We need a floor-mounted six-axis palletizing robot arm for a firm that rents packing cells to feed mills, cement packers and bottlers in their busy season. Each site keeps an arm for a few months, runs it two shifts a day in dust, bumps it, then sends it back by truck. Plan on 300 a year. It's a mid-priced machine: it has to pay for itself over several rentals, but nobody will pay for showpieces.

It has to carry 50 kg, gripper included, with a reach of 2,100 mm. The load's centre can sit 150 mm beyond the tool face and 100 mm off to the side. At full stretch it should swing a full load half a turn in 2 seconds, and it needs at least 300 degrees of turn to serve pallets on both sides. If the power drops, it must hold its load where it is. The grippers they own fit an ISO 9409-1-100-6-M8 flange and need air, 24 V and eight signals on the arm. We don't want motor leads hanging over the bags. The supply is 400 V three-phase from a separate cabinet. The base has to stand on their 800 x 600 mm plinth, and the arm must stay under 700 kg for the site forklifts.

Renters will crash it. Running any of the first three axes into its end stop should cost a small part, not a main one, and a smashed wrist should come off on site without stripping the rest of the arm. We machine, cut sheet, weld, paint and assemble ourselves, and can call on foundries, forges, moulders, heat treaters, gear grinders, platers and the usual catalogue suppliers.

The designer's answer:

## What 50 kg at full stretch asks for

I count reach to the wrist centre. The load's centre then lies up to 350 mm further out: 200 mm to the tool face and 150 mm beyond it.

- **Shoulder (J2).** The load gives 50 × 9.81 × 2.12 m = 1.04 kN m. The links add about 1.6 kN m on estimated masses, so the total is about 2.6 kN m.
- **Slewing (J1).** The load alone has 50 × 2.45² = 300 kg m²; with the arm it is about 630. Half a turn in 2 s at 148°/s needs about 3.3 rad/s², or 2.1 kN m.
- **Crashes.** Something cheap must yield first at the end stops.

## Where the weight and the motors go

| Choice | Option | Result |
|---|---|---|
| Shoulder balance | None | J2 holds 2.6 of its rated 2.75 kN m at full stretch, shift after shift |
| | Counterweight | 1.73 kN m at a 0.5 m lever is 353 kg; the arm reaches about 850 kg and breaks the 700 kg limit |
| | **Enclosed springs** | About 35 kg; chosen |
| Wrist motors | J5 and J6 motors at the wrist | 7.2 kg at 0.875 m adds 62 N m to J3, and the leads hang over the bags |
| | **All three at the elbow** | Chosen; costs three concentric shafts, more gears and more backlash |
| Main structure | Welded steel | Jigs, stress relief and much fitting for curved hollow shapes, 300 times a year |
| | **Sand castings** | Patterns pay at this volume, and cores give closed boxes; chosen |

J2 stands 330 mm ahead of J1 and 600 mm above the floor. The lower arm is 875 mm long. The forearm axis lies 195 mm off J3, and the wrist centre is 875 mm along it. The shoulder housing is on one side and the lower arm on the other, with the forearm back in the middle plane.

## A spring that pulls hardest when the arm leans out

The spring rod pulls on a pin 190 mm behind the shoulder axis. Its lever is nil with the arm 5° forward of upright and 186 mm at 88° forward. There it pulls 9.3 kN, which gives 1.73 kN m. The worst torque left for J2 is about 1.5 kN m, between 30 and 40° forward.

One coil of 182 mm outside diameter in this length would need wire of about 16 mm. At 9.5 kN, with the arm on its forward stop, its stress is 8 × 9,460 × 166 / (π × 16³) = 976 MPa before the curvature factor. Four nested coils of 13, 11, 9.5 and 8 mm wire bring that to between 650 and 730 MPa. They are wound right and left in turn, with 2 mm radial gaps, so that coils can't lock into each other. They are shot-peened and preset. The curvature factor lifts the inner coil to about 820 MPa, so the springs' fatigue life over a working stroke has to be worked out before release. A closed housing with a filtered breather keeps most dust out. The bushes leave the rod 35 − 34.88 = 0.12 mm of play, room enough for cement dust, so a wiper in the housing's nose cleans the rod ahead of the front bush.

## Six axes: need against drive

| Axis | Worst need | Rated / peak | Brake at the joint |
|---|---|---|---|
| J1 | 2.1 kN m, accelerating | 1.96 / 4.9 kN m | not loaded by gravity |
| J2 | 1.5 kN m | 2.75 / 6.9 kN m | 35 × 121 = 4.2 kN m |
| J3 | about 0.95 kN m | 0.98 / 2.9 kN m | 21 × 121 = 2.5 kN m |
| J4 | about 190 N m | 245 / 610 N m | 4 × 124 = 496 N m |
| J5 | about 190 N m | 215 / 640 N m | 4 × 100 = 400 N m |
| J6 | 490 × 0.1 = 49 N m | 153 / 395 N m | 4 × 85 = 340 N m |

J1 to J4 use cycloidal reducers, and J5 and J6 use strain wave reducers. All have their own output bearings. J6's takes 580 N m of tilting; the load, 191 mm out and 100 mm aside, gives up to 490 × 0.216 = 106 N m. The tilting capacities of J1 to J5 have to be confirmed with their suppliers.

J1's motor stands beside the centre and drives through 29 and 101 teeth, which leaves the middle free for cables. The total ratio is 34.86 × 101/29 = 121, so 3,000 rpm gives 148°/s.

## Three shafts in a 106 mm forearm

The inner shaft is 12 mm in diameter. Needle bearings 478 mm apart put its whirling speed near 6,400 rpm; at J6's 222°/s it turns at 2,960 rpm. Spiral mitre gears turn the motion across J5. J4 therefore disturbs J5 and J6, and J5 disturbs J6; the controller has to compensate.

The wrist slides onto three splines that engage one after the other. Twelve M6 screws hold it to the forearm.

## Stops that are meant to bend

J1 and J2 each stop on a 24 mm pin in a polyurethane buffer. It folds at about 24³/6 × 750 MPa = 1.7 kN m. The J3 stop has an 18 mm finger that folds at about 0.7 kN m, and one M12 screw frees it. On J1, a dog of wear steel meets the pin 1.4° past the controller's limit.

## Materials and processes at 300 a year

| Pieces | Material | Process |
|---|---|---|
| Base | cast iron | sand-cast, milled |
| Reducer ring, turret ring, turret, balancer housing | ductile iron | sand-cast, milled |
| Lower arm | ductile iron | sand-cast round one core, milled, seats ground |
| Elbow housing, forearm, wrist body, head | A356 | sand-cast, milled |
| Motor pedestal, motor plate, head cover | 6061-T6 | milled |
| Cable tube, pinion carrier, wrist cover, balancer cap, clip post | 6061-T6 | turned |
| Spur gears and pinions | 16MnCr5 | turned, hobbed, case-hardened, flanks ground outside |
| Outer and middle shafts | C45 | from tube, machined, ground |
| Inner shaft | hardened shaft steel | sawn, keyed, ground |
| Spindles, coupling, cross and head shafts | 42CrMo4 | turned |
| Springs | spring steel | coiled, peened, preset |
| Balancer rod, piston, crank bush | C45 | sawn or turned |
| Trunnion and crank pins, stops, tool flange | 42CrMo4 | turned |
| Arm covers | DC01 | laser |
| Connector plate, gland plate, zero tab | S355 | laser |
| Stop dog | 450 HB wear steel | laser |
| Battery board | FR4 | etched, placed |

Iron goes where stiffness counts and mass does little harm; the arm's castings change to aluminium at the elbow, where every kilogram loads J2. The castings have mostly 1 to 1.5° of draft and generally 3 mm of stock on machined faces. The lower arm is a closed box with 8 mm walls behind its ribs. Spur teeth run fast (J4's pinion reaches π × 0.058 × 77 = 14 m/s), hence the ground flanks.

Motors, reducers, mitre gears, bearings, seals and connectors are bought.

## Cables through a turning base

Two conduits, 25 and 28 mm, pass through a tube lined to 58 mm. They twist over about 600 mm: 175° / 0.6 m = 292° per metre, against a rating of 360°. One feeds the turret motors. The other climbs the outside of the lower arm to the elbow, where an air union and a 12-pin socket serve the gripper. No motor lead runs along the forearm.

## Building and servicing it

1. Base, J1 reducer and turret.
2. J2 reducer and closed balancer, then the lower arm. A jack screw sets the rod's eye for its pin.
3. Elbow with forearm, then the three shafts.
4. Wrist, elbow motors and head.
5. Covers and harness; then grease, brake test and zeroing.

Grease rooms have inlet and outlet plugs. The encoder battery is changed from outside with the power on.

## Check against the brief

| Target | Verdict |
|---|---|
| 50 kg, load centre 150 mm out and 100 mm aside | To be tested: J3 has the least to spare, about 0.95 of its rated 0.98 kN m on estimated masses. Its motor's mean load over a packing cycle must first be worked out from weighed parts |
| Reach 2,100 mm | Met: 330 + 875 + 896 = 2,101 mm to the wrist centre; a lower arm of 870 mm would miss by 4 mm |
| Half turn in 2 s | About 1.6 s worked out at peak torque; to be tested |
| 300° of turn | Met: 350° |
| Holds its load without power | Met on brake torque, even without the springs: 4.2 against 2.6 kN m at J2 |
| ISO 9409-1-100-6-M8 flange | Met: six M8 on a 100 mm circle, 63 mm pilot, 8 mm pin hole |
| Air, 24 V, eight signals | Met: 8 mm air, 24 V, ten signals |
| No motor leads over the bags | Missed at the elbow, where the leads end: it can itself pass over the nearest bags at full stretch. Met along the forearm and wrist. A sheet cover must close the leads in at the elbow and leave the motors open to the air; its outline has to be worked out, and its mass adds to J2's load |
| 400 V three-phase | Met: all six motors are 400 V types, fed by drives in the cabinet |
| 800 x 600 mm plinth | Met: foot 682 x 500 mm, sockets 10 mm past its rear edge |
| Under 700 kg | 530 kg estimated; to be weighed |
| Cheap crash parts, J1 to J3 | Pins sized to fold first; to be tested. Missed with the arm fully back, where J3 meets the balancer before its stop |
| Wrist off on site | Twelve screws; to be tried |
| Back by truck | Not shown: the turret has an M16 thread for a shipping brace, but the brace isn't in the model yet and has to be drawn and sized |
| Dust, two shifts | To be tested; a wiper closes the 0.12 mm round the balancer's rod. The life of reducers and bearings isn't worked out yet, and must be before release |
| 300 a year, middle price | Processes suit the volume; not costed |

Weak spots, with what each still needs:

- With the arm fully back, the controller must keep the forearm from going down, or it meets the balancer, and from going far up, or J3's motor leads do. J2's rear stop must act earlier, so that J3 always reaches its own stop first, up or down; the angle has to be worked out with the elbow's cover on, and it costs some travel to the rear.
- J4 to J6 have software limits only. If one fails, J4 or J6 can wind up the gripper's hose and tear it. This stays open: the buyer has to say whether these axes need stops too.
- I estimate about 70 MPa in the lower arm at J1's peak torque. The rims of its cover mouths need a strain test.
- Where cuts run out into cast skin, edges are dressed by hand before painting.

To the buyer: the model that follows still has the late rear stop and open leads at the elbow, and no shipping brace. The stop holds up release, because it alters a casting. So does the outline of the elbow's cover, because the stop's angle depends on it; the cover itself and the brace can follow, but must be ready before the first arm goes out. Release also waits for the worked-out life of the springs, reducers and bearings.

design.py (build123d, millimetres) builds the pieces and their assembly, and ends with product, the parts list, where each made piece names the folder of its shop programs. Its other words: bodies: what moves as one, the first standing still; joins: how the copies of a body hold; joints: a tree, each at 0 in the pose drawn; loops: pins that close a linkage; couples: gears, screws, belts and cables; springs: their two ends; cables: drawn only; order: each copy with the way it comes from, and how far; show: about six seconds of the product at work; stands: false if it is held, hung or bolted down; mounted: what a wall, door or bench holds; yearly: how many are made in a year; spec: the ratings, loads, sizes and flows of such a product; drives: what moves each axis; tools: tool points with their payload. Part 1 of 5:

FILE: design.py
"""Six-axis palletizing arm: 50 kg payload, 2,100 mm reach, spring balancer, shaft-driven wrist."""
import functools
import math
from typing import NamedTuple

from build123d import *


# ---------------------------------------------------------------- axes
SHOULDER_X, SHOULDER_Z = -330, 600  # J2, ahead of J1 and above the floor
ARM_LENGTH = 875  # J2 to J3
ELBOW_OFFSET = 195  # J3 to the forearm axis
FOREARM_LENGTH = 875  # J3 to the wrist centre
FLANGE_REACH = 200  # wrist centre to the tool face
J2_POSE, J3_POSE, J5_POSE = 22, 1, 30  # back from upright, up from square, up from straight
J1_RANGE, J4_RANGE, J5_RANGE, J6_RANGE = 175, 175, 105, 360
J2_FORWARD, J2_BACK, J3_DOWN, J3_UP = 88, 80, 75, 90

# ---------------------------------------------------------------- shop sizes
STOCK, DRAFT, LEAD = 3, 1.5, 0.5  # machining stock and draft of castings, lead-in chamfer
IRON_EDGE = 1  # chamfer round the cut faces of the iron castings
SLOT_PLAY = 1  # a dowel that only clocks its piece stands in a slot of its own width, so much longer
PILOT_PLAY, SLIP, LOOSE_PLAY = 0.04, 0.02, 0.2  # taken off the male part
PRESS, TIGHT, RING_GRIP = 0.03, 0.02, 0.01  # interference of a pin in its bore, of a keyed hub on its shaft, and of a bearing in its seat
PITCH = {3: 0.5, 4: 0.7, 5: 0.8, 6: 1, 8: 1.25, 10: 1.5, 12: 1.75, 16: 2}
CLEARANCE = {3: 3.4, 4: 4.5, 5: 5.5, 6: 6.6, 8: 9, 10: 11, 12: 13.5, 16: 17.5, 20: 22}  # ISO 273
COUNTERBORE = {5: 10, 6: 11, 8: 15, 10: 18, 12: 20, 16: 26}
HEAD = {3: (5.5, 2.5), 4: (7, 3), 5: (8.5, 4), 6: (10, 5), 8: (13, 6), 10: (16, 8), 12: (18, 10), 16: (24, 14)}  # ISO 4762: head, key
KEY = {12: (4, 4, 2.5, 1.8), 19: (6, 6, 3.5, 2.8), 22: (6, 6, 3.5, 2.8), 25: (8, 5, 3.1, 2), 28: (8, 7, 4, 3.3), 40: (12, 6, 3.9, 2.2)}  # DIN 6885: width, height, depth in shaft and hub; the hollow shafts take the low keys of its part 3
KEY_LENGTH, DOWEL_LENGTH = {12: 10, 25: 14, 40: 18}, {6: 16, 10: 30}
CIRCLIP = {12: (1, 11.5, 1.8, 3.3, 3.4, 3.3, 1.7), 25: (1.2, 23.9, 3, 4.4, 4, 4.2, 2), 40: (1.75, 37.5, 4.4, 6, 5, 5.6, 2.5), 45: (1.75, 42.5, 4.7, 6.7, 5, 6, 2.5)}  # DIN 471: thickness, groove, ring, lug height and width, gap, plier hole
BORE_CIRCLIP = (47, 1.75, 49.5, 4.4, 6.4, 7.3, 2.5)  # DIN 472: bore, thickness, groove, ring, lug height, gap, plier hole
BEARING = {6001: (12, 28, 8), 6005: (25, 47, 12), 6801: (12, 21, 5), 6806: (30, 42, 7), 6807: (35, 47, 7), 6814: (70, 90, 10), 6902: (15, 28, 7), 6908: (40, 62, 12), 6909: (45, 68, 12)}
WAVE_WASHER, WAVE = (27.6, 23, 0.4), 1.4  # for a seat of 28: outside, inside, sheet; 2.5 high when free, it gives 80 N at this height, more than a spiral mitre draws inward
SHIM, SHIM_D, FLOAT = 0.5, {12: 18, 25: 35}, 1  # DIN 988 packs, chosen to set each mitre gear's mesh; room behind a floating bearing
ZERO_HOLE, WRIST_ZERO_HOLE = (10, 16), (6, 8)  # diameter, depth: one on each side of a joint takes the zeroing gauge when the axis stands at zero
SEAL_GROOVE = 2.65  # for an O-ring of 2 mm cord
# The spur gears run at up to 16 m/s: after hardening they are sent out to have their flanks ground to grade 5 of ISO 1328, and they run in semi-fluid grease, NLGI 00
MODULE, BACKLASH, GEAR_ANGLE = 2, 0.1, 20
SPLINE_ANGLE, SPLINE_PLAY, SPLINE_LEAD = 25, 0.04, 1.2  # the play is taken off the shaft's teeth
SPLINE_TIP, SPLINE_ROOT, HUB_TIP, HUB_ROOT = 2, -2.5, -1, 2.5  # diameters, in modules from the pitch circle's


class Spline(NamedTuple):
    """An involute spline with side fit; the hobs at hand give 25 degrees and full depth in place of the stub teeth of ISO 4156"""
    teeth: int
    module: float
    length: float
    neck: float  # behind the teeth, for the hob to run out

    def d(self, modules):
        return round(self.module * (self.teeth + modules), 3)


class Servo(NamedTuple):
    """A flange-mounted servo motor; lengths run back from the flange's face."""
    frame: float
    pilot: float
    pcd: float
    m: int
    shaft: int
    shaft_length: float
    flange: float
    stator: float
    brake: float
    encoder: float
    cap: float
    side_entry: bool  # the plugs lie across the body


BIG_SERVO = Servo(150, 130, 165, 10, 28, 58, 16, 170, 228, 274, 76, True)
MID_SERVO = Servo(130, 110, 145, 8, 22, 55, 14, 130, 180, 215, 72, False)
SMALL_SERVO = Servo(80, 70, 90, 5, 19, 35, 8, 105, 148, 178, 62, False)
SERVO_PILOT = 6
POWER_PLUG, SIGNAL_PLUG = (23, 26, 56), (17, 20, 46)  # thread, body, length
PLUG_THREAD = 10


class Reducer(NamedTuple):
    """A reducer with its own output bearings; heights run from the flange's seat toward the output."""
    flange_d: float
    pilot: float
    nose_d: float
    out_d: float
    in_d: float
    back: float
    flange: float
    nose: float
    out: float
    cord: float
    case_m: int
    case_holes: tuple
    out_m: int
    out_holes: tuple
    dowel: int  # clocks the link on the output
    dowel_x: float


def polar(radius, angle, centre=(0, 0)):
    return (centre[0] + radius * math.cos(math.radians(angle)), centre[1] + radius * math.sin(math.radians(angle)))


def ring(pcd, count, start=0, centre=(0, 0)):
    return tuple(polar(pcd / 2, start + 360 * k / count, centre) for k in range(count))


CARRIER_HOLES = tuple(polar(118, group + a) for group in range(45, 360, 90) for a in (-12, 0, 12))
J1_REDUCER = Reducer(345, 284, 284, 260, 120, 32, 24, 60, 70, 3, 12, ring(316, 16), 12, CARRIER_HOLES, 10, 118)
J2_REDUCER = Reducer(295, 245, 245, 220, 48, 34, 28, 70, 81, 3, 12, ring(272, 20, 9), 12, ring(190, 18), 10, 70)
J3_REDUCER = Reducer(221, 186, 184, 164, 40, 30, 20, 44, 52, 3, 10, ring(204, 16), 10, ring(138, 15), 10, 48)
J4_REDUCER = Reducer(170, 136, 136, 112, 56, 32, 23, 24, 28, 2, 6, ring(154, 12, 15), 8, ring(88, 8, 22.5), 6, 46)
J5_REDUCER = Reducer(158, 127, 127, 106, 40, 20, 18, 40, 46, 2, 6, ring(144, 12, 15), 8, ring(84, 12, 15), 6, 29)
J6_REDUCER = Reducer(147, 115, 115, 97, 30, 30, 11, 19, 25, 2, 5, ring(132, 12, 15), 6, ring(80, 12, 15), 6, 24)
J1_RATIO, MAIN_RATIO, WRIST_RATIO, J4_HOLLOW, J5_HOLLOW = 34.86, 121, 80, 32, 15.5
GREASE_WAYS = {J1_REDUCER: (24, 170, 0), J2_REDUCER: (20, 88, 120), J3_REDUCER: (12, 62, 80)}  # three bores through the carrier, their circle, and the recess in its face

# ---------------------------------------------------------------- base
BASE_LENGTH, BASE_WIDTH, BASE_TOP, BASE_WALL = 674, 500, 210, 9
FOOT, PAD_TOP, FOOT_CORNER = 26, 30, 80
BASE_FLARE = ((FOOT - 6, 300, 238), (48, 274, 226), (120, 236, 212), (BASE_TOP + STOCK, 200, 200))  # height, half length, half width
BASE_MOUTH, BASE_RIM, RING_SPIGOT = 332, 32, 340
ANCHORS = ((205, 218), (292, 172))  # M20, in each corner pad
FLOOR_DOWEL, PAD_R = (252, 205), 27
BOX_BACK, BOX_HALF, BOX_TOP = 332, 125, 198  # connector box
STEP_FRONT, STEP_HALF, STEP_TOP, MARK_X = -316, 68, 115, -275  # zeroing block at the front
WINDOW, WINDOW_Z = (190, 104), 106
PLATE, PLATE_T = (226, 140), 4.76
PLATE_HOLES = tuple((x, y) for x in (-104, 0, 104) for y in (-61, 61))
POWER_SOCKET, SIGNAL_SOCKET = ((0, 26), (113, 35), (140, 43), (130, 32)), ((0, -24), (86, 35), (113, 43), (103, 32))  # size 24 B and 16 B bulkhead housings: place, cut-out, flange, screws
SOCKET_DEPTH, GLAND_PLATE, PILLAR_LENGTH, PILLAR_HOLES = 26, (184, 98), 100, (166, 80)  # the gland plate stands behind the sockets, and holds both conduits
GLAND_AT, GLAND_THREAD, GLAND_STUB, GLAND_HEX, GLAND_NUT = ((-30, -18), (30, -18)), (40, 1.5), 12, 46, 5
BOARD, BOARD_T, BOARD_CORNER, BOARD_AT, BOARD_HOLES, STANDOFF = (80, 28), 1.6, 2, (0, 33), (72, 20), 10
BOARD_PLUGS = ((25, 0), (-25, 6), (-25, -6))  # battery; turret and elbow encoders
BATTERY_AT, BATTERY_THREAD, BATTERY_DEPTH, EARTH_AT = (-76, -19), (22, 1.5), 56, (86, 1)
AIR_AT, PORT_THREAD, PORT_DEPTH = (76, -20), (16, 1.5), 20  # the gripper's air and signals
STOP_PIN, STOP_LENGTH, STOP_SOCKET = 24, 108, 48  # it folds at 1.7 kN m, before any casting yields, and is then changed
BUFFER, LONG_BUFFER, ELBOW_BUFFER = (STOP_PIN, 44, 45), (STOP_PIN, 44, 58), (18, 36, 36)  # pin, outside, length
J1_STOP_X, J1_STOP_Z, J1_STOP_TOP_R = 270, 222, 32
J1_STOP_SEAT, J1_STOP_FOOT, J1_STOP_SOCKET = 198, 166, 28  # the pin stands in its buffer, and leans 1.6 degrees of J1 before its foot meets the iron
J1_STOP_RIB = (80, 158)  # under the roof: width, height of its underside
PAN_FLOOR, PAN_BOSS, J1_SEAL = 186, (104, 169), (68, 90, 10)  # the base closes the grease room of J1; the seal's boss: diameter, height of its underside
J1_DRAIN = (204, 81, PAN_FLOOR + 6)  # radius, angle, height

# ---------------------------------------------------------------- J1
RING_D, RING_TOP, RING_BOTTOM, J1_SEAT = 410, 246, 202, 222
RING_HOLES = ring(380, 20)
TABLE_R, TABLE_TOP, TABLE_BOTTOM, TABLE_STEP, TABLE_DECK = 220, 352, 263, 293, 13
SKIRT_R, SKIRT_WALL, NOSE_X, NOSE_Y, NOSE_R = 209, 11, -205, (66, 92), 60  # the nose narrows downward, to pass the stop pin
CARRIER_TOP = J1_SEAT + J1_REDUCER.out
HUB_R, GEAR_ROOM, GEAR_CEILING = 142, 213, 336
CENTRE_TEETH, J1_PINION_TEETH = 101, 29
J1_MOTOR = polar(MODULE * (CENTRE_TEETH + J1_PINION_TEETH) / 2, -87)
CENTRE_GEAR_Z, CENTRE_GEAR_FACE, CENTRE_GEAR_BORE, CENTRE_GEAR_HOLES = 304, 24, 80, ring(105, 6)
PINION_ROOM, PINION_FLOOR, J1_PINION_HUB, J1_PINION_COLLAR, J1_SET_SCREW, J1_BEARING_Z = 66, 299, 44, 51, 30, 76  # the last two from the motor's flange
TUBE_D, TUBE_BORE, TUBE_FLANGE, TUBE_FLANGE_T, TUBE_END, TUBE_HOLES = 70, 63.5, 104, 6, 168, ring(88, 4, 45)
TUBE_PILOT, TUBE_O_RING = 72, TABLE_TOP - 8
PEDESTAL_TOP, PEDESTAL_SIDE, PEDESTAL_PLATE, PEDESTAL_D, PEDESTAL_BORE, PEDESTAL_SPIGOT, PEDESTAL_SINK = 424, 152, 22, 120, 70, 80, 4
PEDESTAL_HOLES = ring(98, 4, 45)
SOLE_HOLES = tuple(polar(172, a) for a in (150, 170, 190, 210, -32, -10, 10, 32))
SOLE_DOWELS, SOLE_SEAT, SOLE_TOP = ((-156, -136), (-180, 56)), 326, 387  # both dowels stand under the shoulder, and back its screws against the torque of J1
J1_GREASE, J2_GREASE, J3_GREASE = [polar(78, 55)], [(0, -97)], [(-77, 0)]  # the inlets, on the motors' side; the outlets lie beyond the reducers
POST_AT, POST_D, POST_LENGTH = (24, 170), 25.4, 78  # carries the clip of the elbow's conduit
DOG_T, DOG_R, DOG_INNER, DOG_LUG, DOG_W, DOG_TIP, DOG_PITCH = 12.7, 218, 202, 15, 10, 278, 8  # meets the pin on the base 1.4 degrees past each end of J1
REAR_LUG = (236, 40, 300)  # reach, width, top
J1_ZERO = (-240, 35)

# ---------------------------------------------------------------- turret and balancer
TURRET_SPLIT, J2_SEAT, J2_MOTOR_Y, SHOULDER_NEAR = -38, -35, -100, -190
SHOULDER_R, RECESS_R, WALL_T, WEB_T, RIB_T = 158, 141, 28, 13, 16
SHOULDER = (SHOULDER_X, SHOULDER_Z)
TOE, TOE_HOLE, LIFTING_EYE, SHIPPING_SCREW = (-476, 449, 15), (-457, 451), (-496, 512), (-310, 415)
WEB = ((-240, 360, 6), (140, 360, 6), (140, 392, 6), (46, 400, 30), (40, 646, 30), (-300, 728, 6))
WEB_WINDOW = ((-68, 470, 22), (-44, 520, 22))
BUTTRESS_FACE = ((-420, TURRET_SPLIT - WALL_T), (-180, -150))  # the wall thickens from the toe to its rear edge, and stands on the whole nose of the turret ring
RIBS, RIB_DEPTH, ROOT_FILLET, SHIPPING_SEAT = (-274, -232, -190), 14, 10, -114
BUTTRESS_WALL, BUTTRESS_MOUTH, BUTTRESS_TIP = 20, (-244, -202), (-314, 428, 10)  # it is a closed box, cored through its sole
SOLE_FAR, TOOLING_LUG = 108, (-153, 369)  # the lug carries the casting on the mill, and is then cut off
SOLE_X = (-256, -130)
FRONT_SOLE = ((SOLE_X[0], -38, 0), (-200, -50, 0), (SOLE_X[1], -38, 0), (-134, SOLE_FAR, 12), (-172, SOLE_FAR, 20), (-214, 30, 30), (-244, -38, 16))
TRUNNION, EAR_R, EAR_IN, EAR_OUT, EAR_FACE = (260, 608), 58, 121, 140, 142
EAR_FRONT, EAR_TOP, EAR_HEEL, REAR_SOLE_X = 92, 650, 188, 131
EAR_SLOT = ((128, 424, 9), (128, 448, 9))
SOLE_CLIP, SOLE_CLIP_Z = (160, 9.5), 410  # a pad on the rear sole
TRUNNION_D, TRUNNION_FLANGE, TRUNNION_FLANGE_T, TRUNNION_HOLES = 30, 62, 10, ring(46, 4, 45)
CRANK_R, CRANK_ANGLE, CRANK_D, CRANK_BUSH, CRANK_DEPTH, LUG_R = 190, 4, 25, 36, 40, 42
J2_STOP_R, J2_STOP_ANGLE, J2_STOP_Y, J2_STOP_BOSS, J2_DOG_R, J2_DOG_LEAD = 186, 120, 2, 24, 23, 14  # a dog meets the buffer just past each end of J2
J2_STOP, J2_STOP_HEEL = polar(J2_STOP_R, -J2_STOP_ANGLE, SHOULDER), (*polar(175, 18 - J2_STOP_ANGLE, SHOULDER), 17)
J2_ZERO = (172, 12)  # radius, angle
CAN_R, CAN_BORE, CAN_LAND, CAN_FRONT, CAN_FLOOR, CAN_BACK = 107, 194, 190, -165, -152, 168
CAN_NOSE, CAN_NOSE_R, CAN_GUIDE, CAN_BOSS_Y, CAN_BOSS_R = -200, 30, -110, 119, 30
CAP_T, CAP_SPIGOT, CAP_THROAT, CAP_HOLES, VENT = 13, 190, 34, ring(200, 8, 22.5), (16, 1.5)
CAP_LIP, CAP_DISH = 4, 3  # the piston ends its stroke inside the cap
ROD_D, ROD_LENGTH, ROD_END, ROD_END_THREAD, ROD_END_LENGTH = 34.88, 487, 62, (24, 2), 94
EYE_D, EYE_W, BALL_W = 60, 22, 31
CRANK_WASHER, CRANK_WASHER_T = (28, 10.5), 4  # DIN 6340: it bridges the ball's bore and clamps the ball to the bush, with its screw at 35 N m
PISTON_D, PISTON_T, PISTON_LENGTH, PISTON_STEP, PISTON_SOCKET = 180, 6, 24, 3, 4  # a step centres each spring
# Wire, outside, active coils, free length. Wound right and left in turn, with ground ends, shot-peened and preset; together they pull with 2.3 to 9.5 kN
SPRINGS = {"Outer spring": (13, 182, 4.75, 375), "Second spring": (11, 152, 5.75, 385), "Third spring": (9.5, 126, 6.75, 370), "Inner spring": (8, 103, 8.25, 365)}
SPRING_PILOTS = [outside - 2 * wire - 2 for wire, outside, _, _ in SPRINGS.values()]
TRUNNION_BUSH, ROD_BUSH = (30, 34, 20), (35, 39, 30)
ROD_WIPER = (45, 7, 10)  # outside, width of its case, height with the lip

# ---------------------------------------------------------------- lower arm: X to the rear, Z along it
ARM_IN, ARM_OUT, ARM_WALL, ARM_RIB, ARM_EDGE, ARM_DRAFT = 197, 322, 8, 8, 18, 1  # a closed box behind its ribs
BAY_FLOOR, BAY_RIM = 227, 13
ARM_HUB_R, ARM_HEAD_R = 153, 120
ARM_OUTLINE = ((0, 0, ARM_HUB_R), (804, 460, -750), (0, ARM_LENGTH, ARM_HEAD_R), (445, 400, 600))
J2_OUT, J3_SEAT = J2_SEAT + J2_REDUCER.out, 142
J3_OUT = J3_SEAT + J3_REDUCER.out
ARM_PILOT, ROOT_PLATE, HEAD_PLATE, RAMP_R = 5, 70, 216, 262  # inside the hollow root and head
RIB_NODES, RIB_KNOTS = ((-38, 358), (-31, 553)), (((-156, 226), (76, 276)), ((-153, 452), (54, 442)), ((-126, 668), (72, 626)))
BAY_TOP_R, SLOT_R = 240, (134, 200)  # about J3
ROOT_COVER, HEAD_COVER, COVER_T = (240, 258, 276), (186, 202, 216), 2.28  # mouth, screws, cover
J3_STOP_R, J3_STOP_RIB, J3_DOG_R, J3_DOG_Y, J3_DOG_LEAD, J3_DOG_ARC = 137, 36, 16, 168, 16, 18
J3_STOP_FOOT, J3_STOP_SINK, J3_STOP_POST = (56, 20), 12, 36  # one screw from the arm's back frees the stop, which lifts out of its recess and leaves sideways
J2_OUTLET, J3_OUTLET = (ARM_HUB_R - 3, -90, 58, 52), (ARM_HEAD_R, 180, 207, 32)  # radius and angle of the plug, its y, and the radius at which it meets the reducer's recess
J3_ZERO_R, ZERO_TAB_R = 182, 16
ZERO_TAB_Y, ZERO_TAB_ROOT, ZERO_TAB_SPREAD = 132, 147, 16  # its seat, its screw, its dowels
ARM_EYE_Z = ARM_LENGTH - 218  # thread for a lifting eye
ARM_CLIPS = ((-5, 200), (-12, 430), (-8, 690))
CLIP_W, CLIP_REACH, CLIP_T = 15, 24, 2
ARM_CLIP_Y = ARM_OUT + 2

# ---------------------------------------------------------------- elbow: X up, Z forward
ELBOW_R, ELBOW_SPLIT, J3_MOTOR_Y, ELBOW_FAR, ELBOW_NEAR, ELBOW_WALL = 166, 120, 82, 132, -136, 11  # the disc passes beside the balancer
ELBOW_ROWS = ((-160, 110, 48, 8), (-118, 74, 142, 20), (-76, 14, 209, 40), (-34, -40, 229, 44), (8, -78, 230, 44), (50, -104, 230, 44), (92, -118, 230, 42), (134, -129, 230, 40),
              (176, -135, 230, 38), (218, -137, 230, 38), (260, -130, 230, 38), (302, -98, 229, 42), (348, -16, 209, 44))  # x, near side, front, corner radius
ELBOW_DRAFT = (2.5, 6)  # of the front, and of the slope below it
GEARBOX_BACK, GEARBOX_FLOOR, GEARBOX_FRONT, GEARBOX_TOP = 125, 200, 220, 341
MOTOR_PLATE_T, MOTOR_PLATE_R, MOTOR_PLATE_HUB, GEARBOX_HUB = 14, 58, 74, 54
J4_TEETH, J5_TEETH, J6_TEETH = (29, 45), (32, 40), (32, 34)  # pinion, gear: stepped, so that each pinion passes the gears behind its own
HEAD_GEAR_TEETH, GEAR_FACE, PINION_ROOM_R = 50, 12, 38
WRIST_MOTOR_ANGLE = -76  # of the J5 motor, which lies between the other two
WRIST_CENTRES = tuple((MODULE * sum(teeth) / 2, a) for teeth, a in ((J4_TEETH, 90), (J5_TEETH, 0), (J6_TEETH, -90)))
WRIST_MOTORS = tuple(polar(r, WRIST_MOTOR_ANGLE + a) for r, a in WRIST_CENTRES)
MOTOR_PLATE_HOLES = tuple(polar(r, WRIST_MOTOR_ANGLE + a) for r, a in (*((r + 48, a) for r, a in WRIST_CENTRES), (99, 45), (96, -45), (73, 138), (73, -138)))
MOTOR_PLATE_DOWELS, GEARBOX_GREASE = (polar(64, WRIST_MOTOR_ANGLE + 180), polar(101, WRIST_MOTOR_ANGLE + 32)), (polar(42, 70), polar(46, 130))
MOTOR_FACE = GEARBOX_BACK - MOTOR_PLATE_T
J4_GEAR_Z, J5_GEAR_Z, J6_GEAR_Z, PINION_START, PINION_HUB, SET_SCREW_Z = 167, 149, 132, 7, 34, 12.5
FOREARM_HOLES, FOREARM_DOWEL, OUTER_BEARING_Z, MIDDLE_BEARING_Z = ring(86, 8, 22.5), (-60, 0), 205, 171
DRAIN_X, DRAIN_Z = 86, 222
JUNCTION, JUNCTION_AT, JUNCTION_HOLES, EAR_JUNCTION = (46, 50, 40), (195, 156), 62, (128, 505)  # where each conduit splits into motor leads
HARNESS_D, TURRET_HARNESS_D, POWER_D, SIGNAL_D, HOSE_D, WIRE_D = 28, 25, 10, 7, 8, 3
SERVICE_PORTS, LINER_BORE, LINER_LIP, LINER_LENGTH = ((0, -12), (0, 12)), 58, 6, 16

# ---------------------------------------------------------------- forearm and its shafts
FOREARM_R, FOREARM_ROOT_R, BULGE_R, FOREARM_WALL, J4_SEAT = 53, 76, 89, 8, 672
ROOT_END, BULGE_START, BULGE_FULL, BULGE_END = 300, 562, 598, 656
FOREARM_PADS, FOREARM_PAD_R, FOREARM_PAD_TOP = (304, 500), 12, 63  # for the gripper's valve
BULKHEAD, FRONT_BEARING_Z, J4_SEAL = (582, 610), 590, (40, 62, 7)  # the wall that closes the grease room of J4
J4_GREASE_Z, J4_ZERO_Z, GREASE_ANGLES = 626, 646, (40, 140)
OUTER_SHAFT, OUTER_SHAFT_STOCK, OUTER_SHAFT_Z = 40, (44.45, 28.575), (185, 665)
MIDDLE_SHAFT, MIDDLE_SHAFT_STOCK, MIDDLE_SHAFT_Z, MIDDLE_NECK_R = 25, (25.4, 14.287), (145, 718), 3.2
INNER_SHAFT, INNER_SHAFT_Z = 12, (117, 734)
NEEDLE, NEEDLE_Z, COLLAR = (12, 16, 10), (146, 624), 21  # the span between them would whirl at 6,400 rpm, and runs at 3,000
NEEDLE_SEAT = 15.985  # 16 N6, which brings a drawn cup to size
J4_SPLINE, J5_SPLINE, J6_SPLINE = Spline(37, 1, 28, 12), Spline(29, 0.8, 16, 11), Spline(17, 0.6, 12, 9)  # the wrist finds them one after the other
J4_GEAR_HUB, J5_GEAR_HUB, HUB_SCREW_Z, PULLER_HOLES = 54, 34, GEAR_FACE + 3, ring(69, 2, 90)
BELL_D, BELL_Z, BELL_BEARING_Z, BELL_RELIEF, SPINDLE_NECK, SPINDLE_BORE = 38.1, (702, 780), 708, 4, 31, 16  # the J5 spindle's bell slides onto the middle shaft
BELL_SEAT = BEARING[6807][0] + RING_GRIP  # 35 k5: its grip keeps the bell's bearing against the shoulder
COUPLING_D, COUPLING_SEAT, COUPLING_FLAT = 21, 14, 0.5


class Mitre(NamedTuple):
    """A stock spiral mitre gear with ground flanks; heights run back from the cone's apex."""
    module: float
    teeth: int
    face: float
    bore: int
    front: float
    back: float
    hub: float
    collar: float
    keyway: float


BIG_MITRE, SMALL_MITRE = Mitre(2, 30, 11, 25, 33, 50, 42, 35, 3.3), Mitre(1.5, 24, 7, 12, 14, 27, 24, 17, 1.8)
SPIRAL_ANGLE, RIGHT_HAND, LEFT_HAND = 35, 1, -1  # a left-hand pinion drives each right-hand gear

# ---------------------------------------------------------------- wrist and head: origin at the wrist centre
WRIST_BACK = J4_SEAT + J4_REDUCER.out - FOREARM_LENGTH
WRIST_FLANGE_R, NECK_R, NECK_BORE, DRUM_R, DRUM_ROOM, DRUM_FAR = 69, (53, 47), 72, 56, 90, 54
J5_SEAT, J5_RIM_R, FAR_MOUTH, FAR_COVER_T, FAR_COVER_HOLES, FAR_GREASE = -76, 79, 70, 8, ring(92, 6), ring(50, 2, 90)
CARRIER_SEAT, CARRIER_FLANGE, CARRIER_BODY, CARRIER_LAND, CARRIER_NOSE = 68, 73, 62, 28, -45
WRIST_LUG_Z, WRIST_LUG_TOP, NECK_PADS, NECK_PAD_TOP, WRIST_BOSS_R = WRIST_BACK + 11, 82, (-141, -109), 55, 8  # zeroing lugs; pads for the clips of the gripper's hose
J5_OUT = J5_SEAT - J5_REDUCER.out
DISC_R, LOBE_R, WAIST_R, HEAD_IN, HEAD_FLOOR, HEAD_OUT, HEAD_COVER_T = 87, 67, 25, -118, -136, -152, 12
HEAD_SHAFT_Z, HEAD_BEARING_Y, CROSS_SHAFT, HEAD_SHAFT = MODULE * HEAD_GEAR_TEETH, -35, 14.287, 19.05  # the shafts are bright bar between their seats
BARREL_R, BARREL_FOOT, J6_SEAT, MITRE_ROOM = 74, 69, 159, 60
J6_GREASE_Z, J5_ZERO_Y, J6_ZERO_Z = 114, (-66, -130), (147, 191)
HEAD_GEAR_ROOM, HEAD_NECK = 54, (11, 45)  # the neck: beyond the head shaft, radius
HEAD_COVER_HOLES = (*(polar(72, a) for a in (30, -30, -90, -150, 150)), *(polar(59.5, a, (0, HEAD_SHAFT_Z)) for a in (0, 60, 120, 180)))
HEAD_COVER_DOWELS, HEAD_GREASE = (polar(72, 0), polar(72, -120)), ((0, 48), (0, -44))
TOOL_D, TOOL_PILOT, TOOL_PILOT_DEPTH, TOOL_PCD, TOOL_DOWEL = 125, 63, 6, 100, 8  # ISO 9409-1-100-6-M8
TOOL_SKIRT = 177


# ================================================================ sketches and bodies
def level(z, x=0, y=0):
    """The plane at height z that looks up; under() looks down, near() toward -Y and far() toward +Y."""
    return Plane((x, y, z), (1, 0, 0), (0, 0, 1))


def under(z, x=0, y=0):
    return Plane((x, y, z), (1, 0, 0), (0, 0, -1))


def near(y, x=0, z=0):
    return Plane((x, y, z), (1, 0, 0), (0, -1, 0))


def far(y, x=0, z=0):
    return Plane((x, y, z), (1, 0, 0), (0, 1, 0))


def outward(r, angle, z):
    """The plane that touches a cylinder about Z."""
    return Plane((*polar(r, angle), z), (0, 0, 1), (*polar(1, angle), 0))


def flipped(points):
    """The same points as seen from the other side."""
    return tuple((x, -y) for x, y in points)


def grid(size, centre=(0, 0)):
    return tuple((centre[0] + i * size[0] / 2, centre[1] + j * size[1] / 2) for i, j in ((-1, -1), (1, -1), (1, 1), (-1, 1)))


def grown(circles, by):
    return tuple((x, y, r + by) for x, y, r in circles)


def rounded(corners):
    """The circles (x, y, r) that round a counter-clockwise polygon's corners (x, y, r); r is negative where it turns right."""
    circles = []
    for k, (x, y, r) in enumerate(corners):
        here = Vector(x, y)
        back, on = ((Vector(*corners[i % len(corners)][:2]) - here).normalized() for i in (k - 1, k + 1))
        centre = here + (back + on) * (r / abs(back.cross(on).Z))
        circles.append((centre.X, centre.Y, math.copysign(r, on.cross(back).Z)))
    return tuple(circles)


def oblong(size, r, centre=(0, 0)):
    return rounded([(x, y, r) for x, y in grid(size, centre)])


def tangents(circles):
    """For each circle of a belt, the headings at which the belt runs onto it and off it."""
    off = [math.atan2(b[1] - a[1], b[0] - a[0]) + math.asin((a[2] - b[2]) / math.dist(a[:2], b[:2])) for a, b in zip(circles, circles[1:] + circles[:1])]
    return list(zip(off[-1:] + off[:-1], off))


def rim_point(circle, heading):
    return (circle[0] + circle[2] * math.sin(heading), circle[1] - circle[2] * math.cos(heading))


def belt(circles):
    """The face inside a belt laid counter-clockwise round circles (x, y, r); it passes inside those of negative r."""
    if len(circles) == 1:
        return Face(Wire.make_circle(circles[0][2], level(0, *circles[0][:2])))
    edges = []
    for circle, following, (onto, off) in zip(circles, circles[1:] + circles[:1], tangents(circles)):
        way = math.copysign(1, circle[2])
        if circle[2]:
            middle = onto + way * (way * (off - onto) % math.tau) / 2
            edges.append(Edge.make_three_point_arc(*(rim_point(circle, h) for h in (onto, middle, off))))
        edges.append(Edge.make_line(rim_point(circle, off), rim_point(following, off)))
    return Face(Wire(edges))


def slab(on, circles, depth, edge=0, draft=DRAFT):
    """A belt's face drawn out of a plane with draft, its far edge rounded."""
    face = belt(tuple(circles))
    solid = Solid.extrude_taper(face, (0, 0, abs(depth)), draft) if draft else Solid.extrude(face, (0, 0, abs(depth)))
    if edge:
        solid = solid.fillet(edge, solid.faces().sort_by(Axis.Z)[-1].edges())
    return on.location * (solid if depth > 0 else solid.mirror(Plane.XY))


def spun(on, points):
    """A profile (r, z) or (r, z, corner radius) revolved about a plane's normal."""
    face = belt(rounded([(*p, 0)[:3] for p in points]))
    return on.location * Solid.revolve(Plane.XZ.location * face, 360, Axis.Z)


def disc(on, d, z0, z1):
    return on.location * Solid.make_cylinder(d / 2, abs(z1 - z0), level(min(z0, z1)))


def block(x0, x1, y0, y1, z0, z1):
    return Solid.make_box(x1 - x0, y1 - y0, z1 - z0, level(z0, x0, y0))


def dished(r):
    """How far an end face rises to its middle, so that it draws from a mould split along its axis."""
    return r * math.tan(math.radians(DRAFT))


def split_round(on, points):
    """A profile revolved as by spun(), its two ends drafted from the parting at x = 0."""
    r, ends = max(p[0] for p in points) + 1, (points[0][1], points[-1][1])
    outline = [(-r, ends[0] + dished(r), 0), (0, ends[0], 0), (r, ends[0] + dished(r), 0), (r, ends[1] - dished(r), 0), (0, ends[1], 0), (-r, ends[1] - dished(r), 0)]
    return spun(on, points) & on.location * slab(near(r), outline, 2 * r, draft=0)


def blend(part, radius, where=lambda middle: True):
    """Fillets the creases at which the bodies of a casting meet; where picks them by their middles."""
    fillet([e for e in creases(part.part) if where(e @ 0.5)], radius)


def creases(solid):
    sides = {}
    for face in solid.faces():
        for edge in face.edges():
            sides.setdefault(edge, []).append(face)
    found = []
    for edge, faces in sides.items():
        if len(faces) == 2 and edge.length > 0.01:
            at = edge @ 0.5
            a, b = (f.normal_at(at) for f in faces)
            if a.get_angle(b) > 8 and faces[0].distance_to(at + b * 0.2) < 0.2 * abs(a.dot(b)) + 0.004:
                found.append(edge)
    return found


# ================================================================ machined features
CUTS = []  # the features of the piece in hand, in order: the machine programs are written from them
CENTRE = ((0, 0),)


def cut_away(kind, on, tool, at=CENTRE, **sizes):
    CUTS.append(dict(kind=kind, on=on, at=tuple(at), **sizes))
    add([on.location * Pos(*point) * tool for point in at], mode=Mode.SUBTRACT)


def planed(on, size, centre=(0, 0), high=2 * STOCK):
    """A face milled right across."""
    cut_away("plane", on, block(-size[0] / 2, size[0] / 2, -size[1] / 2, size[1] / 2, 0, high), [centre], size=size, high=high)


def faced(on, d, at=CENTRE, high=STOCK + 1, hole=0):
    """A round spot face; hole is the opening that it already has."""
    cut_away("face", on, disc(Plane.XY, d, 0, high), at, d=d, high=high, hole=hole)


def spigot(on, d, high, around):
    """A face that leaves a pilot standing."""
    tool = spun(Plane.XY, [(d / 2, 0), (around / 2, 0), (around / 2, high), (d / 2 - LEAD, high), (d / 2, high - LEAD)])
    cut_away("spigot", on, tool, d=d, high=high, around=around)


def pocketed(on, circles, depth):
    cut_away("pocket", on, slab(Plane.XY, circles, -depth, draft=0), circles=tuple(circles), depth=depth)


def contoured(on, circles, depth):
    """The outline of a piece that is milled from plate."""
    CUTS.append(dict(kind="contour", on=on, at=CENTRE, circles=tuple(circles), depth=depth))
    add(slab(on, circles, -depth, draft=0))


def bored(on, d, depth, at=CENTRE, hole=0, fit=True):
    """A flat-bottomed bore; one that fits has a lead-in."""
    mouth = [(d / 2, -LEAD), (d / 2 + LEAD, 0)] if fit else [(d / 2, 0)]
    cut_away("bore", on, spun(Plane.XY, [(0, -depth), (d / 2, -depth), *mouth, (0, 0)]), at, d=d, depth=depth, hole=hole, fit=fit)


def chamfered(on, d, at=CENTRE):
    """The chamfer at a hole's mouth."""
    cut_away("chamfer", on, spun(Plane.XY, [(0, -LEAD), (d / 2, -LEAD), (d / 2 + LEAD, 0), (0, 0)]), at, d=d, depth=6)


def broken(piece, on, size=LEAD, least=0, runs=(lambda edge: True,)):
    """Breaks the edge round each cut face that lies in a plane; least: the smallest face's area; runs: the edges of each chamfer."""
    faces = lambda: [face for face in piece.faces().filter_by(on) if abs(on.to_local_coords(face.center()).Z) < 0.01 and face.normal_at().dot(on.z_dir) > 0 and face.area > least]
    CUTS.extend(dict(kind="edge", on=on.shift_origin(face.center()), at=CENTRE, rim=face.outer_wire(), size=size) for face in faces())
    for run in runs:
        chamfer([edge for face in faces() for edge in face.outer_wire().edges() if run(edge)], size)


def drill_point(d):
    return d / 2 / math.tan(math.radians(70))


def drilled(on, d, depth, at=CENTRE):
    cut_away("drill", on, spun(Plane.XY, [(0, -depth - drill_point(d)), (d / 2, -depth), (d / 2, 0), (0, 0)]), at, d=d, depth=depth)


def reamed(on, d, depth, at=CENTRE):
    core, deep = d - (0.3 if d < 13 else 0.5), depth + 2
    cut_away("ream", on, spun(Plane.XY, [(0, -deep - drill_point(core)), (core / 2, -deep), (core / 2, -depth), (d / 2, -depth), (d / 2, 0), (0, 0)]), at, d=d, depth=depth, core=core, deep=deep)


def slotted(on, d, depth, at, toward=(0, 0)):
    """A dowel's slot, H7 across; it points to the pilot or the dowel that locates the piece."""
    half = (Vector(toward) - Vector(at)).normalized() * SLOT_PLAY / 2
    ends = tuple((at[0] + side * half.X, at[1] + side * half.Y, d / 2) for side in (-1, 1))
    cut_away("slot", on, slab(Plane.XY, ends, -depth, draft=0), circles=ends, d=d, depth=depth)


def pinned(on, d, depth, pair):
    """For two dowels: a reamed hole, and a slot."""
    reamed(on, d, depth, pair[:1])
    slotted(on, d, depth, pair[1], pair[0])


def tapped(on, m, depth, at=CENTRE, pitch=None, deep=None, above=0):
    """A thread of that depth; above is how far it must clear a rounded face."""
    pitch = pitch or PITCH[m]
    core, deep = round(m - pitch + 0.01, 1), deep or depth + 2 * pitch
    tool = spun(Plane.XY, [(0, -deep - drill_point(core)), (core / 2, -deep), (core / 2, -depth), (m / 2, -depth), (m / 2, above), (0, above)])
    cut_away("tap", on, tool, at, d=m, depth=depth, core=core, deep=deep, pitch=pitch)


def counterbored(on, m, sink, depth, at):
    bored(on, COUNTERBORE[m], sink, at, fit=False)
    drilled(on.offset(-sink), CLEARANCE[m], depth - sink, at)


def stepped(outside, inside=(), lead=LEAD, entry=()):
    """The profile (r, z) of a turned piece from its steps (d, from, to), each outer corner chamfered; entry: the corners (d, z) at which splines meet."""
    points = [(d / 2, z) for d, *ends in outside for z in ends] + [(d / 2, z) for d, *ends in (inside or [(0, outside[0][1], outside[-1][2])])[::-1] for z in ends[::-1]]
    profile = []
    for k, point in enumerate(points):
        here = Vector(point)
        back, on = (Vector(points[i % len(points)]) - here for i in (k - 1, k + 1))
        if point[0] and on.cross(back).Z > 0 and min(back.length, on.length) > 1.2 * lead:
            profile += [tuple(here + way.normalized() * (SPLINE_LEAD if (2 * point[0], point[1]) in entry else lead))[:2] for way in (back, on)]
        else:
            profile.append(point)
    return profile


def turned(outside, inside=(), lead=LEAD, entry=()):
    CUTS.append(dict(kind="turn", outside=outside, inside=inside, lead=lead, entry=entry))
    add(spun(Plane.XY, stepped(outside, inside, lead, entry)))


def groove(what, d, root, z0, z1, corner=0):
    CUTS.append(dict(kind="groove", what=what, d=d, root=root, z0=z0, z1=z1))
    inner, outer = sorted((root / 2, d / 2 + math.copysign(0.5 + corner, d - root)))
    add(spun(Plane.XY, [(inner, z0, corner), (outer, z0), (outer, z1), (inner, z1, corner)]), mode=Mode.SUBTRACT)


def grooved(d, z):
    """The groove for a circlip that lies from z upward."""
    thick, root = CIRCLIP[d][:2]
    groove("circlip groove, DIN 471", d, root, z - 0.05, z + thick + 0.05)


def bore_grooved(z):
    d, thick, root = BORE_CIRCLIP[:3]
    groove("circlip groove, DIN 472", d, root, z - 0.05, z + thick + 0.05)


def ring_grooved(d, z):
    """The groove for an O-ring in a pilot: it squeezes the cord by a quarter."""
    groove("O-ring groove", d, d - 3, z - SEAL_GROOVE / 2, z + SEAL_GROOVE / 2)


def key_plane(d, z):
    """The floor of a shaft's keyseat, which looks along +X."""
    return Plane((d / 2 - KEY[d][2], 0, z), (0, 0, 1), (1, 0, 0))


def key_outline(d, length):
    r = KEY[d][0] / 2
    return ((r - length / 2, 0, r), (length / 2 - r, 0, r))


def keyseat(d, z):
    """P9: it grips its key."""
    pocketed(key_plane(d, z).offset(KEY[d][2] + PRESS), grown(key_outline(d, KEY_LENGTH[d]), -PRESS / 2), KEY[d][2] + PRESS)


def keyway(d, z0, z1, depth=None):
    width, to = KEY[d][0], d / 2 + (depth or KEY[d][3])
    CUTS.append(dict(kind="keyway", w=width, to=to, z0=z0, z1=z1))
    add(block(0, to, -width / 2, width / 2, z0, z1), mode=Mode.SUBTRACT)


def dowelled(on, d, at):
    """The hole for one half of a dowel."""
    reamed(on, d, DOWEL_LENGTH[d] / 2 + 1, [at])


def clocked(on, reducer, depth=None):
    """The slot of a link for the dowel of its reducer's output."""
    slotted(on, reducer.dowel, depth or DOWEL_LENGTH[reducer.dowel] / 2 + 1, (reducer.dowel_x, 0))


def half_tooth(radius, module, teeth, backlash, pressure_angle=GEAR_ANGLE):
    """Half the angle that an involute tooth takes up at a radius."""
    pressure, pitch_r = math.radians(pressure_angle), module * teeth / 2
    here = math.acos(min(1, pitch_r * math.cos(pressure) / radius))
    return math.degrees((math.pi * module / 2 - backlash) / 2 / pitch_r + math.tan(pressure) - pressure - math.tan(here) + here)


def hobbed(teeth, z0, z1):
    """Involute teeth, one on +X, with rounded roots."""
    CUTS.append(dict(kind="hob", teeth=teeth, z0=z0, z1=z1))
    pitch_r, step = MODULE * teeth / 2, 360 / teeth
    root = pitch_r - 1.25 * MODULE
    flank = [(r, step / 2 - half_tooth(r, MODULE, teeth, BACKLASH)) for r in (pitch_r - 0.8 * MODULE, pitch_r, pitch_r + 1.2 * MODULE)]
    heel, floor = (root + 0.13 * MODULE, 0.8 * flank[0][1]), (root, 0.25 * flank[0][1])
    edges = [Edge.make_line(polar(r, -a), polar(r, a)) for r, a in (floor, flank[-1])]
    edges += [Edge.make_three_point_arc(*(polar(r, side * a) for r, a in arc)) for side in (1, -1) for arc in (flank, (floor, heel, flank[0]))]
    gap = Solid.extrude(Pos(0, 0, z0) * Face(Wire(edges)), (0, 0, z1 - z0))
    add([Rot(0, 0, step * (k + 0.5)) * gap for k in range(teeth)], mode=Mode.SUBTRACT)


def spline_flank(spline, low, high, play):
    """Three points (radius, angle) on the flank of the tooth on +X, between two of the spline's diameters."""
    return [(r, half_tooth(r, spline.module, spline.teeth, play, SPLINE_ANGLE)) for r in (spline.d(low) / 2, spline.d((low + high) / 2) / 2, spline.d(high) / 2)]


def spline_section(spline, flank):
    step, edges = 360 / spline.teeth, []
    for middle in (k * step for k in range(spline.teeth)):
        rise, fall = ([polar(r, middle + side * a) for r, a in flank] for side in (-1, 1))
        edges += [Edge.make_three_point_arc(*rise), Edge.make_line(rise[-1], fall[-1]), Edge.make_three_point_arc(*fall), Edge.make_line(fall[0], polar(flank[0][0], middle + step - flank[0][1]))]
    return Face(Wire(edges))


def splined(spline, end, inward, corner=0):
    """Teeth on a shaft's end, with a neck behind them; inward is the way from that end along Z, corner the neck's radius."""
    z0, z1 = sorted((end, end + inward * (spline.length + corner)))
    groove("neck for the hob", spline.d(SPLINE_TIP), spline.d(SPLINE_ROOT) - 0.2, *sorted(end + inward * (spline.length + z) for z in (0, spline.neck)), corner)
    CUTS.append(dict(kind="spline", spline=spline, z0=z0, z1=z1))
    teeth = Solid.extrude(Pos(0, 0, z0) * spline_section(spline, spline_flank(spline, SPLINE_ROOT, SPLINE_TIP + 0.2, SPLINE_PLAY)), (0, 0, z1 - z0))
    add(disc(Plane.XY, spline.d(2 * SPLINE_TIP), z0, z1) - teeth, mode=Mode.SUBTRACT)


def spline_bore(spline, z0, z1):
    """The teeth of a hub, in a bore that is turned to their tips."""
    flank = spline_flank(spline, HUB_TIP - 0.1, HUB_ROOT, 0)
    CUTS.append(dict(kind="spline bore", spline=spline, flank=flank, z0=z0, z1=z1))
    add(Solid.extrude(Pos(0, 0, z0) * spline_section(spline, flank), (0, 0, z1 - z0)), mode=Mode.SUBTRACT)


def tip(teeth):
    return MODULE * (teeth + 2)


def servo_holes(servo, centre=(0, 0)):
    return ring(servo.pcd, 4, 45, centre)


# ================================================================ castings: the pattern's shape, its cores, then the machining
ANCHOR_HOLES = tuple((i * x, j * y) for i in (1, -1) for j in (1, -1) for x, y in ANCHORS)
ANCHOR_PADS = [tuple((i * x, j * y, PAD_R) for x, y in (ANCHORS[0], FLOOR_DOWEL, ANCHORS[1])[:: -i * j]) for i in (1, -1) for j in (1, -1)]
PANEL = Plane((BOX_BACK, 0, WINDOW_Z), (0, 1, 0), (1, 0, 0))


def flare(inset=0, top=0):
    rows = [(-STOCK - 1, BASE_FLARE[0][1] + 2, BASE_FLARE[0][2] + 2)] * bool(inset) + list(BASE_FLARE[bool(inset):])
    with BuildPart() as body:
        for z, a, b in rows:
            with BuildSketch(level(z)):
                Ellipse(a - 1.2 * inset, b - inset)
        loft()
        if top:
            split(bisect_by=level(top), keep=Keep.BOTTOM)
    return body.part


def connector_box(inset=0):
    return oblong((BOX_BACK + 7 - 100 - 2 * inset, 2 * (BOX_HALF + 5 - inset)), 26 - inset / 2, ((BOX_BACK + 7 + 100) / 2, 0))


def zeroing_block(inset=0):
    return oblong((150 - 2 * inset, 2 * (STEP_HALF - inset)), 28 - inset, (STEP_FRONT + 75, 0))


@functools.cache
def base_shape():
    with BuildPart() as base:
        add(flare())
        add(slab(level(-STOCK), connector_box(), BOX_TOP + STOCK, 16))
        blend(base, 8)
        add(slab(level(-STOCK), zeroing_block(), STEP_TOP + 2 * STOCK, 6, 4))
        add(spun(level(0, J1_STOP_X), [(0, BOX_TOP - 6), (56, BOX_TOP - 6), (J1_STOP_TOP_R, J1_STOP_Z + STOCK, 4), (0, J1_STOP_Z + STOCK)]))
        blend(base, 8, lambda p: p.Z > FOOT)
        add(slab(level(-STOCK), oblong((BASE_LENGTH + 8, BASE_WIDTH), FOOT_CORNER), FOOT + STOCK, 5))
        blend(base, 8)
        add([slab(level(FOOT - 1), pad, PAD_TOP + STOCK - FOOT + 1, draft=10) for pad in ANCHOR_PADS])
        add(slab(level(BASE_TOP + STOCK + 1), [(0, 0, BASE_MOUTH / 2)], PAN_FLOOR - BASE_TOP - STOCK - 1, 4, 2), mode=Mode.SUBTRACT)
    return base.part


@functools.cache
def base_core():
    """The hollow, with the window for the connector plate."""
    ceiling = BASE_TOP - BASE_RIM
    with BuildPart() as core:
        add(flare(BASE_WALL, ceiling))
        add(slab(level(-STOCK - 1), connector_box(BASE_WALL + 9), BOX_TOP - BASE_WALL + 1, 8, 2))
        add(slab(under(BOX_TOP), oblong((J1_STOP_RIB[0], 2 * BOX_HALF), 10, (J1_STOP_X, 0)), BOX_TOP - J1_STOP_RIB[1], 6), mode=Mode.SUBTRACT)
        add(slab(level(-STOCK - 1), zeroing_block(BASE_WALL + 2), STEP_TOP - 14, 6, 4))
        add(slab(level(BOX_TOP), [(0, 0, BASE_MOUTH / 2 + 14)], ceiling - BOX_TOP, draft=0), mode=Mode.SUBTRACT)
        add(slab(level(ceiling), [(0, 0, PAN_BOSS[0] / 2 + 7)], PAN_BOSS[1] - ceiling, draft=45), mode=Mode.SUBTRACT)
        add(slab(PANEL.offset(-50), oblong(WINDOW, 12), 70, draft=0))
    return core.part

def make_base():
    with BuildPart() as base:
        add(base_shape())
        add(base_core(), mode=Mode.SUBTRACT)
        planed(under(0), (BASE_LENGTH + 12, BASE_WIDTH + 4))
        faced(level(BASE_TOP), RING_D + 4, hole=BASE_MOUTH - 4)
        bored(level(BASE_TOP), RING_SPIGOT, BASE_TOP - RING_BOTTOM + 2, hole=BASE_MOUTH - 4)
        tapped(level(BASE_TOP), 12, 23, RING_HOLES)
        for pad in ANCHOR_PADS:
            pocketed(level(PAD_TOP + STOCK + 1), grown(pad, 1), STOCK + 1)
        drilled(level(PAD_TOP), CLEARANCE[20], PAD_TOP + 1, ANCHOR_HOLES)
        reamed(level(PAD_TOP), 12, PAD_TOP + 1, [(-FLOOR_DOWEL[0], -FLOOR_DOWEL[1]), (FLOOR_DOWEL[0], -FLOOR_DOWEL[1])])
        tapped(level(PAD_TOP), 8, 16, [FLOOR_DOWEL])  # earth terminal
        faced(level(PAN_FLOOR - STOCK), PAN_BOSS[0])
        bored(level(PAN_FLOOR - STOCK), *J1_SEAL[1:])
        bored(level(PAN_FLOOR - STOCK - J1_SEAL[2]), TUBE_D + 8, PAN_FLOOR - STOCK - J1_SEAL[2] - PAN_BOSS[1] + 1, fit=False)
        tapped(outward(*J1_DRAIN), 10, 12, pitch=1, deep=J1_DRAIN[0] - BASE_MOUTH / 2 + 4, above=4)
        faced(level(J1_STOP_Z, J1_STOP_X), 2 * J1_STOP_TOP_R + 10)
        bored(level(J1_STOP_Z, J1_STOP_X), BUFFER[1], J1_STOP_Z - J1_STOP_SEAT)
        bored(level(J1_STOP_SEAT, J1_STOP_X), J1_STOP_SOCKET, J1_STOP_SEAT - J1_STOP_FOOT, fit=False)
        pocketed(level(STEP_TOP + STOCK + 1), oblong((66, 2 * STEP_HALF - 12), 10, (MARK_X - 5, 0)), STOCK + 1)
        reamed(level(STEP_TOP, MARK_X), 12, 20, [(0, -35), (0, 35)])  # for the zeroing gauge
        pocketed(PANEL.offset(8), oblong((PLATE[0] + 6, PLATE[1] + 6), 11), 8)
        tapped(PANEL, 6, 21, PLATE_HOLES)
        for face in (level(PAD_TOP), under(0)):
            chamfered(face, CLEARANCE[20], ANCHOR_HOLES)
            broken(base, face, IRON_EDGE)
    return base.part


RING_PARTING = J1_SEAT + STOCK


@functools.cache
def reducer_ring_shape():
    inner, recess, spigot_r, low, top = J1_REDUCER.pilot / 2 - STOCK - 1, J1_REDUCER.flange_d / 2 - STOCK, RING_SPIGOT / 2 + STOCK, RING_BOTTOM - STOCK, RING_TOP + STOCK
    with BuildPart() as casting:
        add(spun(Plane.XY, [(inner + 1, low), (spigot_r, low), (spigot_r + 0.3, BASE_TOP - STOCK, 3), (RING_D / 2 - 0.4, BASE_TOP - STOCK, 2), (RING_D / 2, RING_PARTING), (RING_D / 2 - 0.6, top),
                            (recess, top), (recess - 1, RING_PARTING, 3), (inner, RING_PARTING)]))
    return casting.part


def make_reducer_ring():
    hole = J1_REDUCER.pilot - 2 * STOCK - 2
    with BuildPart() as piece:
        add(reducer_ring_shape())
        faced(under(RING_BOTTOM), RING_SPIGOT + 12, hole=hole)
        spigot(under(BASE_TOP), RING_SPIGOT - LOOSE_PLAY, BASE_TOP - RING_BOTTOM, RING_D + 4)
        faced(level(RING_TOP), RING_D + 4, hole=J1_REDUCER.flange_d - 10)
        bored(level(RING_TOP), J1_REDUCER.flange_d + 2, RING_TOP - J1_SEAT, hole=hole, fit=False)
        bored(level(J1_SEAT), J1_REDUCER.pilot, J1_SEAT - RING_BOTTOM + 1, hole=hole)
        tapped(level(J1_SEAT), 12, J1_SEAT - RING_BOTTOM + 4, J1_REDUCER.case_holes)
        drilled(level(RING_TOP), CLEARANCE[12], RING_TOP - BASE_TOP + 1, RING_HOLES)
    return piece.part


DOG_AT = tuple(polar(DOG_R, 180 + DOG_PITCH * k) for k in (-2.5, -1.5, -0.5, 0.5, 1.5, 2.5))
DOG_DOWELS = tuple(polar(DOG_R + 4, 180 + DOG_PITCH * k) for k in (-1, 1))


@functools.cache
def turret_ring_shape():
    top, deck, low = TABLE_TOP + STOCK, TABLE_TOP - TABLE_DECK, TABLE_BOTTOM - STOCK
    nose = lambda back, y, by: ((-20, 0, 180 + by), (NOSE_X + back, y, NOSE_R + by), (NOSE_X + back, -y, NOSE_R + by))
    with BuildPart() as table:
        add(spun(Plane.XY, [(0, low), (SKIRT_R - 1, low), (SKIRT_R, TABLE_STEP - 4, 3), (TABLE_R - 2, TABLE_STEP + 3, 4), (TABLE_R, top), (0, top)]))
        loft([Pos(0, 0, low) * belt(nose(30, NOSE_Y[0], -4)), Pos(0, 0, top) * belt(nose(0, NOSE_Y[1], 0))], ruled=True)
        add(slab(Plane.YZ.offset(SKIRT_R - 4), oblong((REAR_LUG[1], REAR_LUG[2] - TABLE_BOTTOM - 2), 6, (0, (REAR_LUG[2] + TABLE_BOTTOM + 2) / 2)), REAR_LUG[0] - SKIRT_R + 4, 4))
        inside = SKIRT_R - SKIRT_WALL
        add(spun(Plane.XY, [(0, low - 1), (inside, low - 1), (inside - 3, deck, 8), (HUB_R + 2, deck, 6), (HUB_R, CARRIER_TOP - ARM_PILOT - STOCK, 2), (GEAR_ROOM / 2 - 2, CARRIER_TOP - ARM_PILOT - STOCK),
                            (GEAR_ROOM / 2 - 4, GEAR_CEILING - STOCK, 4), (0, GEAR_CEILING - STOCK)]), mode=Mode.SUBTRACT)
        for holes in (SOLE_HOLES[:4], SOLE_HOLES[4:]):  # pads for the turret's screws
            add(slab(level(deck + 1), [(*p, 32) for p in holes], SOLE_SEAT - STOCK - deck - 1, 3, 3) & disc(Plane.XY, 2 * SKIRT_R - 4, low, top))
        add(slab(level(deck + 1), [(*J1_MOTOR, 62), (J1_MOTOR[0] * 1.6, J1_MOTOR[1] * 1.6, 62)], PINION_FLOOR - 8 - deck - 1, 5, 3) & disc(Plane.XY, 2 * SKIRT_R - 4, low, top) - disc(Plane.XY, GEAR_ROOM + 10, low, top))
    return table.part


def make_turret_ring():
    rim, seat = CARRIER_TOP - ARM_PILOT, PEDESTAL_TOP - J1_BEARING_Z - BEARING[6909][2] - FLOAT
    with BuildPart() as table:
        add(turret_ring_shape())
        planed(level(TABLE_TOP), (2 * TABLE_R + 54, 2 * TABLE_R + 4), (-25, 0))
        planed(under(TABLE_BOTTOM), (2 * TABLE_R + 30, 2 * TABLE_R), (-15, 0), STOCK + 1)
        faced(under(rim), 2 * HUB_R + 2, hole=GEAR_ROOM - 8)
        bored(under(rim), J1_REDUCER.out_d, ARM_PILOT, hole=GEAR_ROOM - 8)
        bored(under(CARRIER_TOP), GEAR_ROOM, GEAR_CEILING - STOCK - 4 - CARRIER_TOP, hole=GEAR_ROOM - 10, fit=False)
        faced(under(GEAR_CEILING), GEAR_ROOM, high=STOCK + 4)
        bored(under(GEAR_CEILING), TUBE_PILOT, TABLE_TOP - GEAR_CEILING + 1)
        faced(under(SOLE_SEAT), 30, flipped(SOLE_HOLES))
        tapped(under(TABLE_BOTTOM), 12, 22, DOG_AT)
        reamed(under(TABLE_BOTTOM), 10, 19, DOG_DOWELS)
        clocked(under(CARRIER_TOP), J1_REDUCER)
        chamfered(level(TABLE_TOP), TUBE_PILOT)
        tapped(level(TABLE_TOP), 6, 11.5, TUBE_HOLES, deep=13.5)
        tapped(level(TABLE_TOP), 6, TABLE_DECK + 4, [POST_AT])
        bored(level(TABLE_TOP), PEDESTAL_SPIGOT, PEDESTAL_SINK, [J1_MOTOR])
        bored(level(TABLE_TOP - PEDESTAL_SINK), BEARING[6909][1], TABLE_TOP - PEDESTAL_SINK - seat, [J1_MOTOR])
        bored(level(seat), PINION_ROOM, seat - PINION_FLOOR, [J1_MOTOR], fit=False)
        tapped(level(TABLE_TOP), 8, 19, [(x + J1_MOTOR[0], y + J1_MOTOR[1]) for x, y in PEDESTAL_HOLES])
        counterbored(level(TABLE_TOP), 12, 13, TABLE_TOP - CARRIER_TOP + 1, CARRIER_HOLES)
        drilled(level(TABLE_TOP), CLEARANCE[16], TABLE_TOP - SOLE_SEAT + 1, SOLE_HOLES)
        reamed(level(TABLE_TOP), 10, 15, SOLE_DOWELS)
        reamed(level(TABLE_TOP), *ZERO_HOLE, [J1_ZERO])
        tapped(level(TABLE_TOP), 10, 19, J1_GREASE, 1)
        chamfered(level(TABLE_TOP), COUNTERBORE[12], CARRIER_HOLES)
        skirt, nose = (lambda edge: edge.length > TABLE_R), (lambda edge: 10 < edge.length < TABLE_R)
        for face, size in ((level(TABLE_TOP), LEAD), (under(TABLE_BOTTOM), IRON_EDGE)):
            broken(table, face, size, runs=(skirt, nose))
    return table.part


CRANK_PIN = polar(CRANK_R, -CRANK_ANGLE - J2_POSE, SHOULDER)
J2_STOP_PAD = ((*J2_STOP, J2_STOP_BOSS), J2_STOP_HEEL)
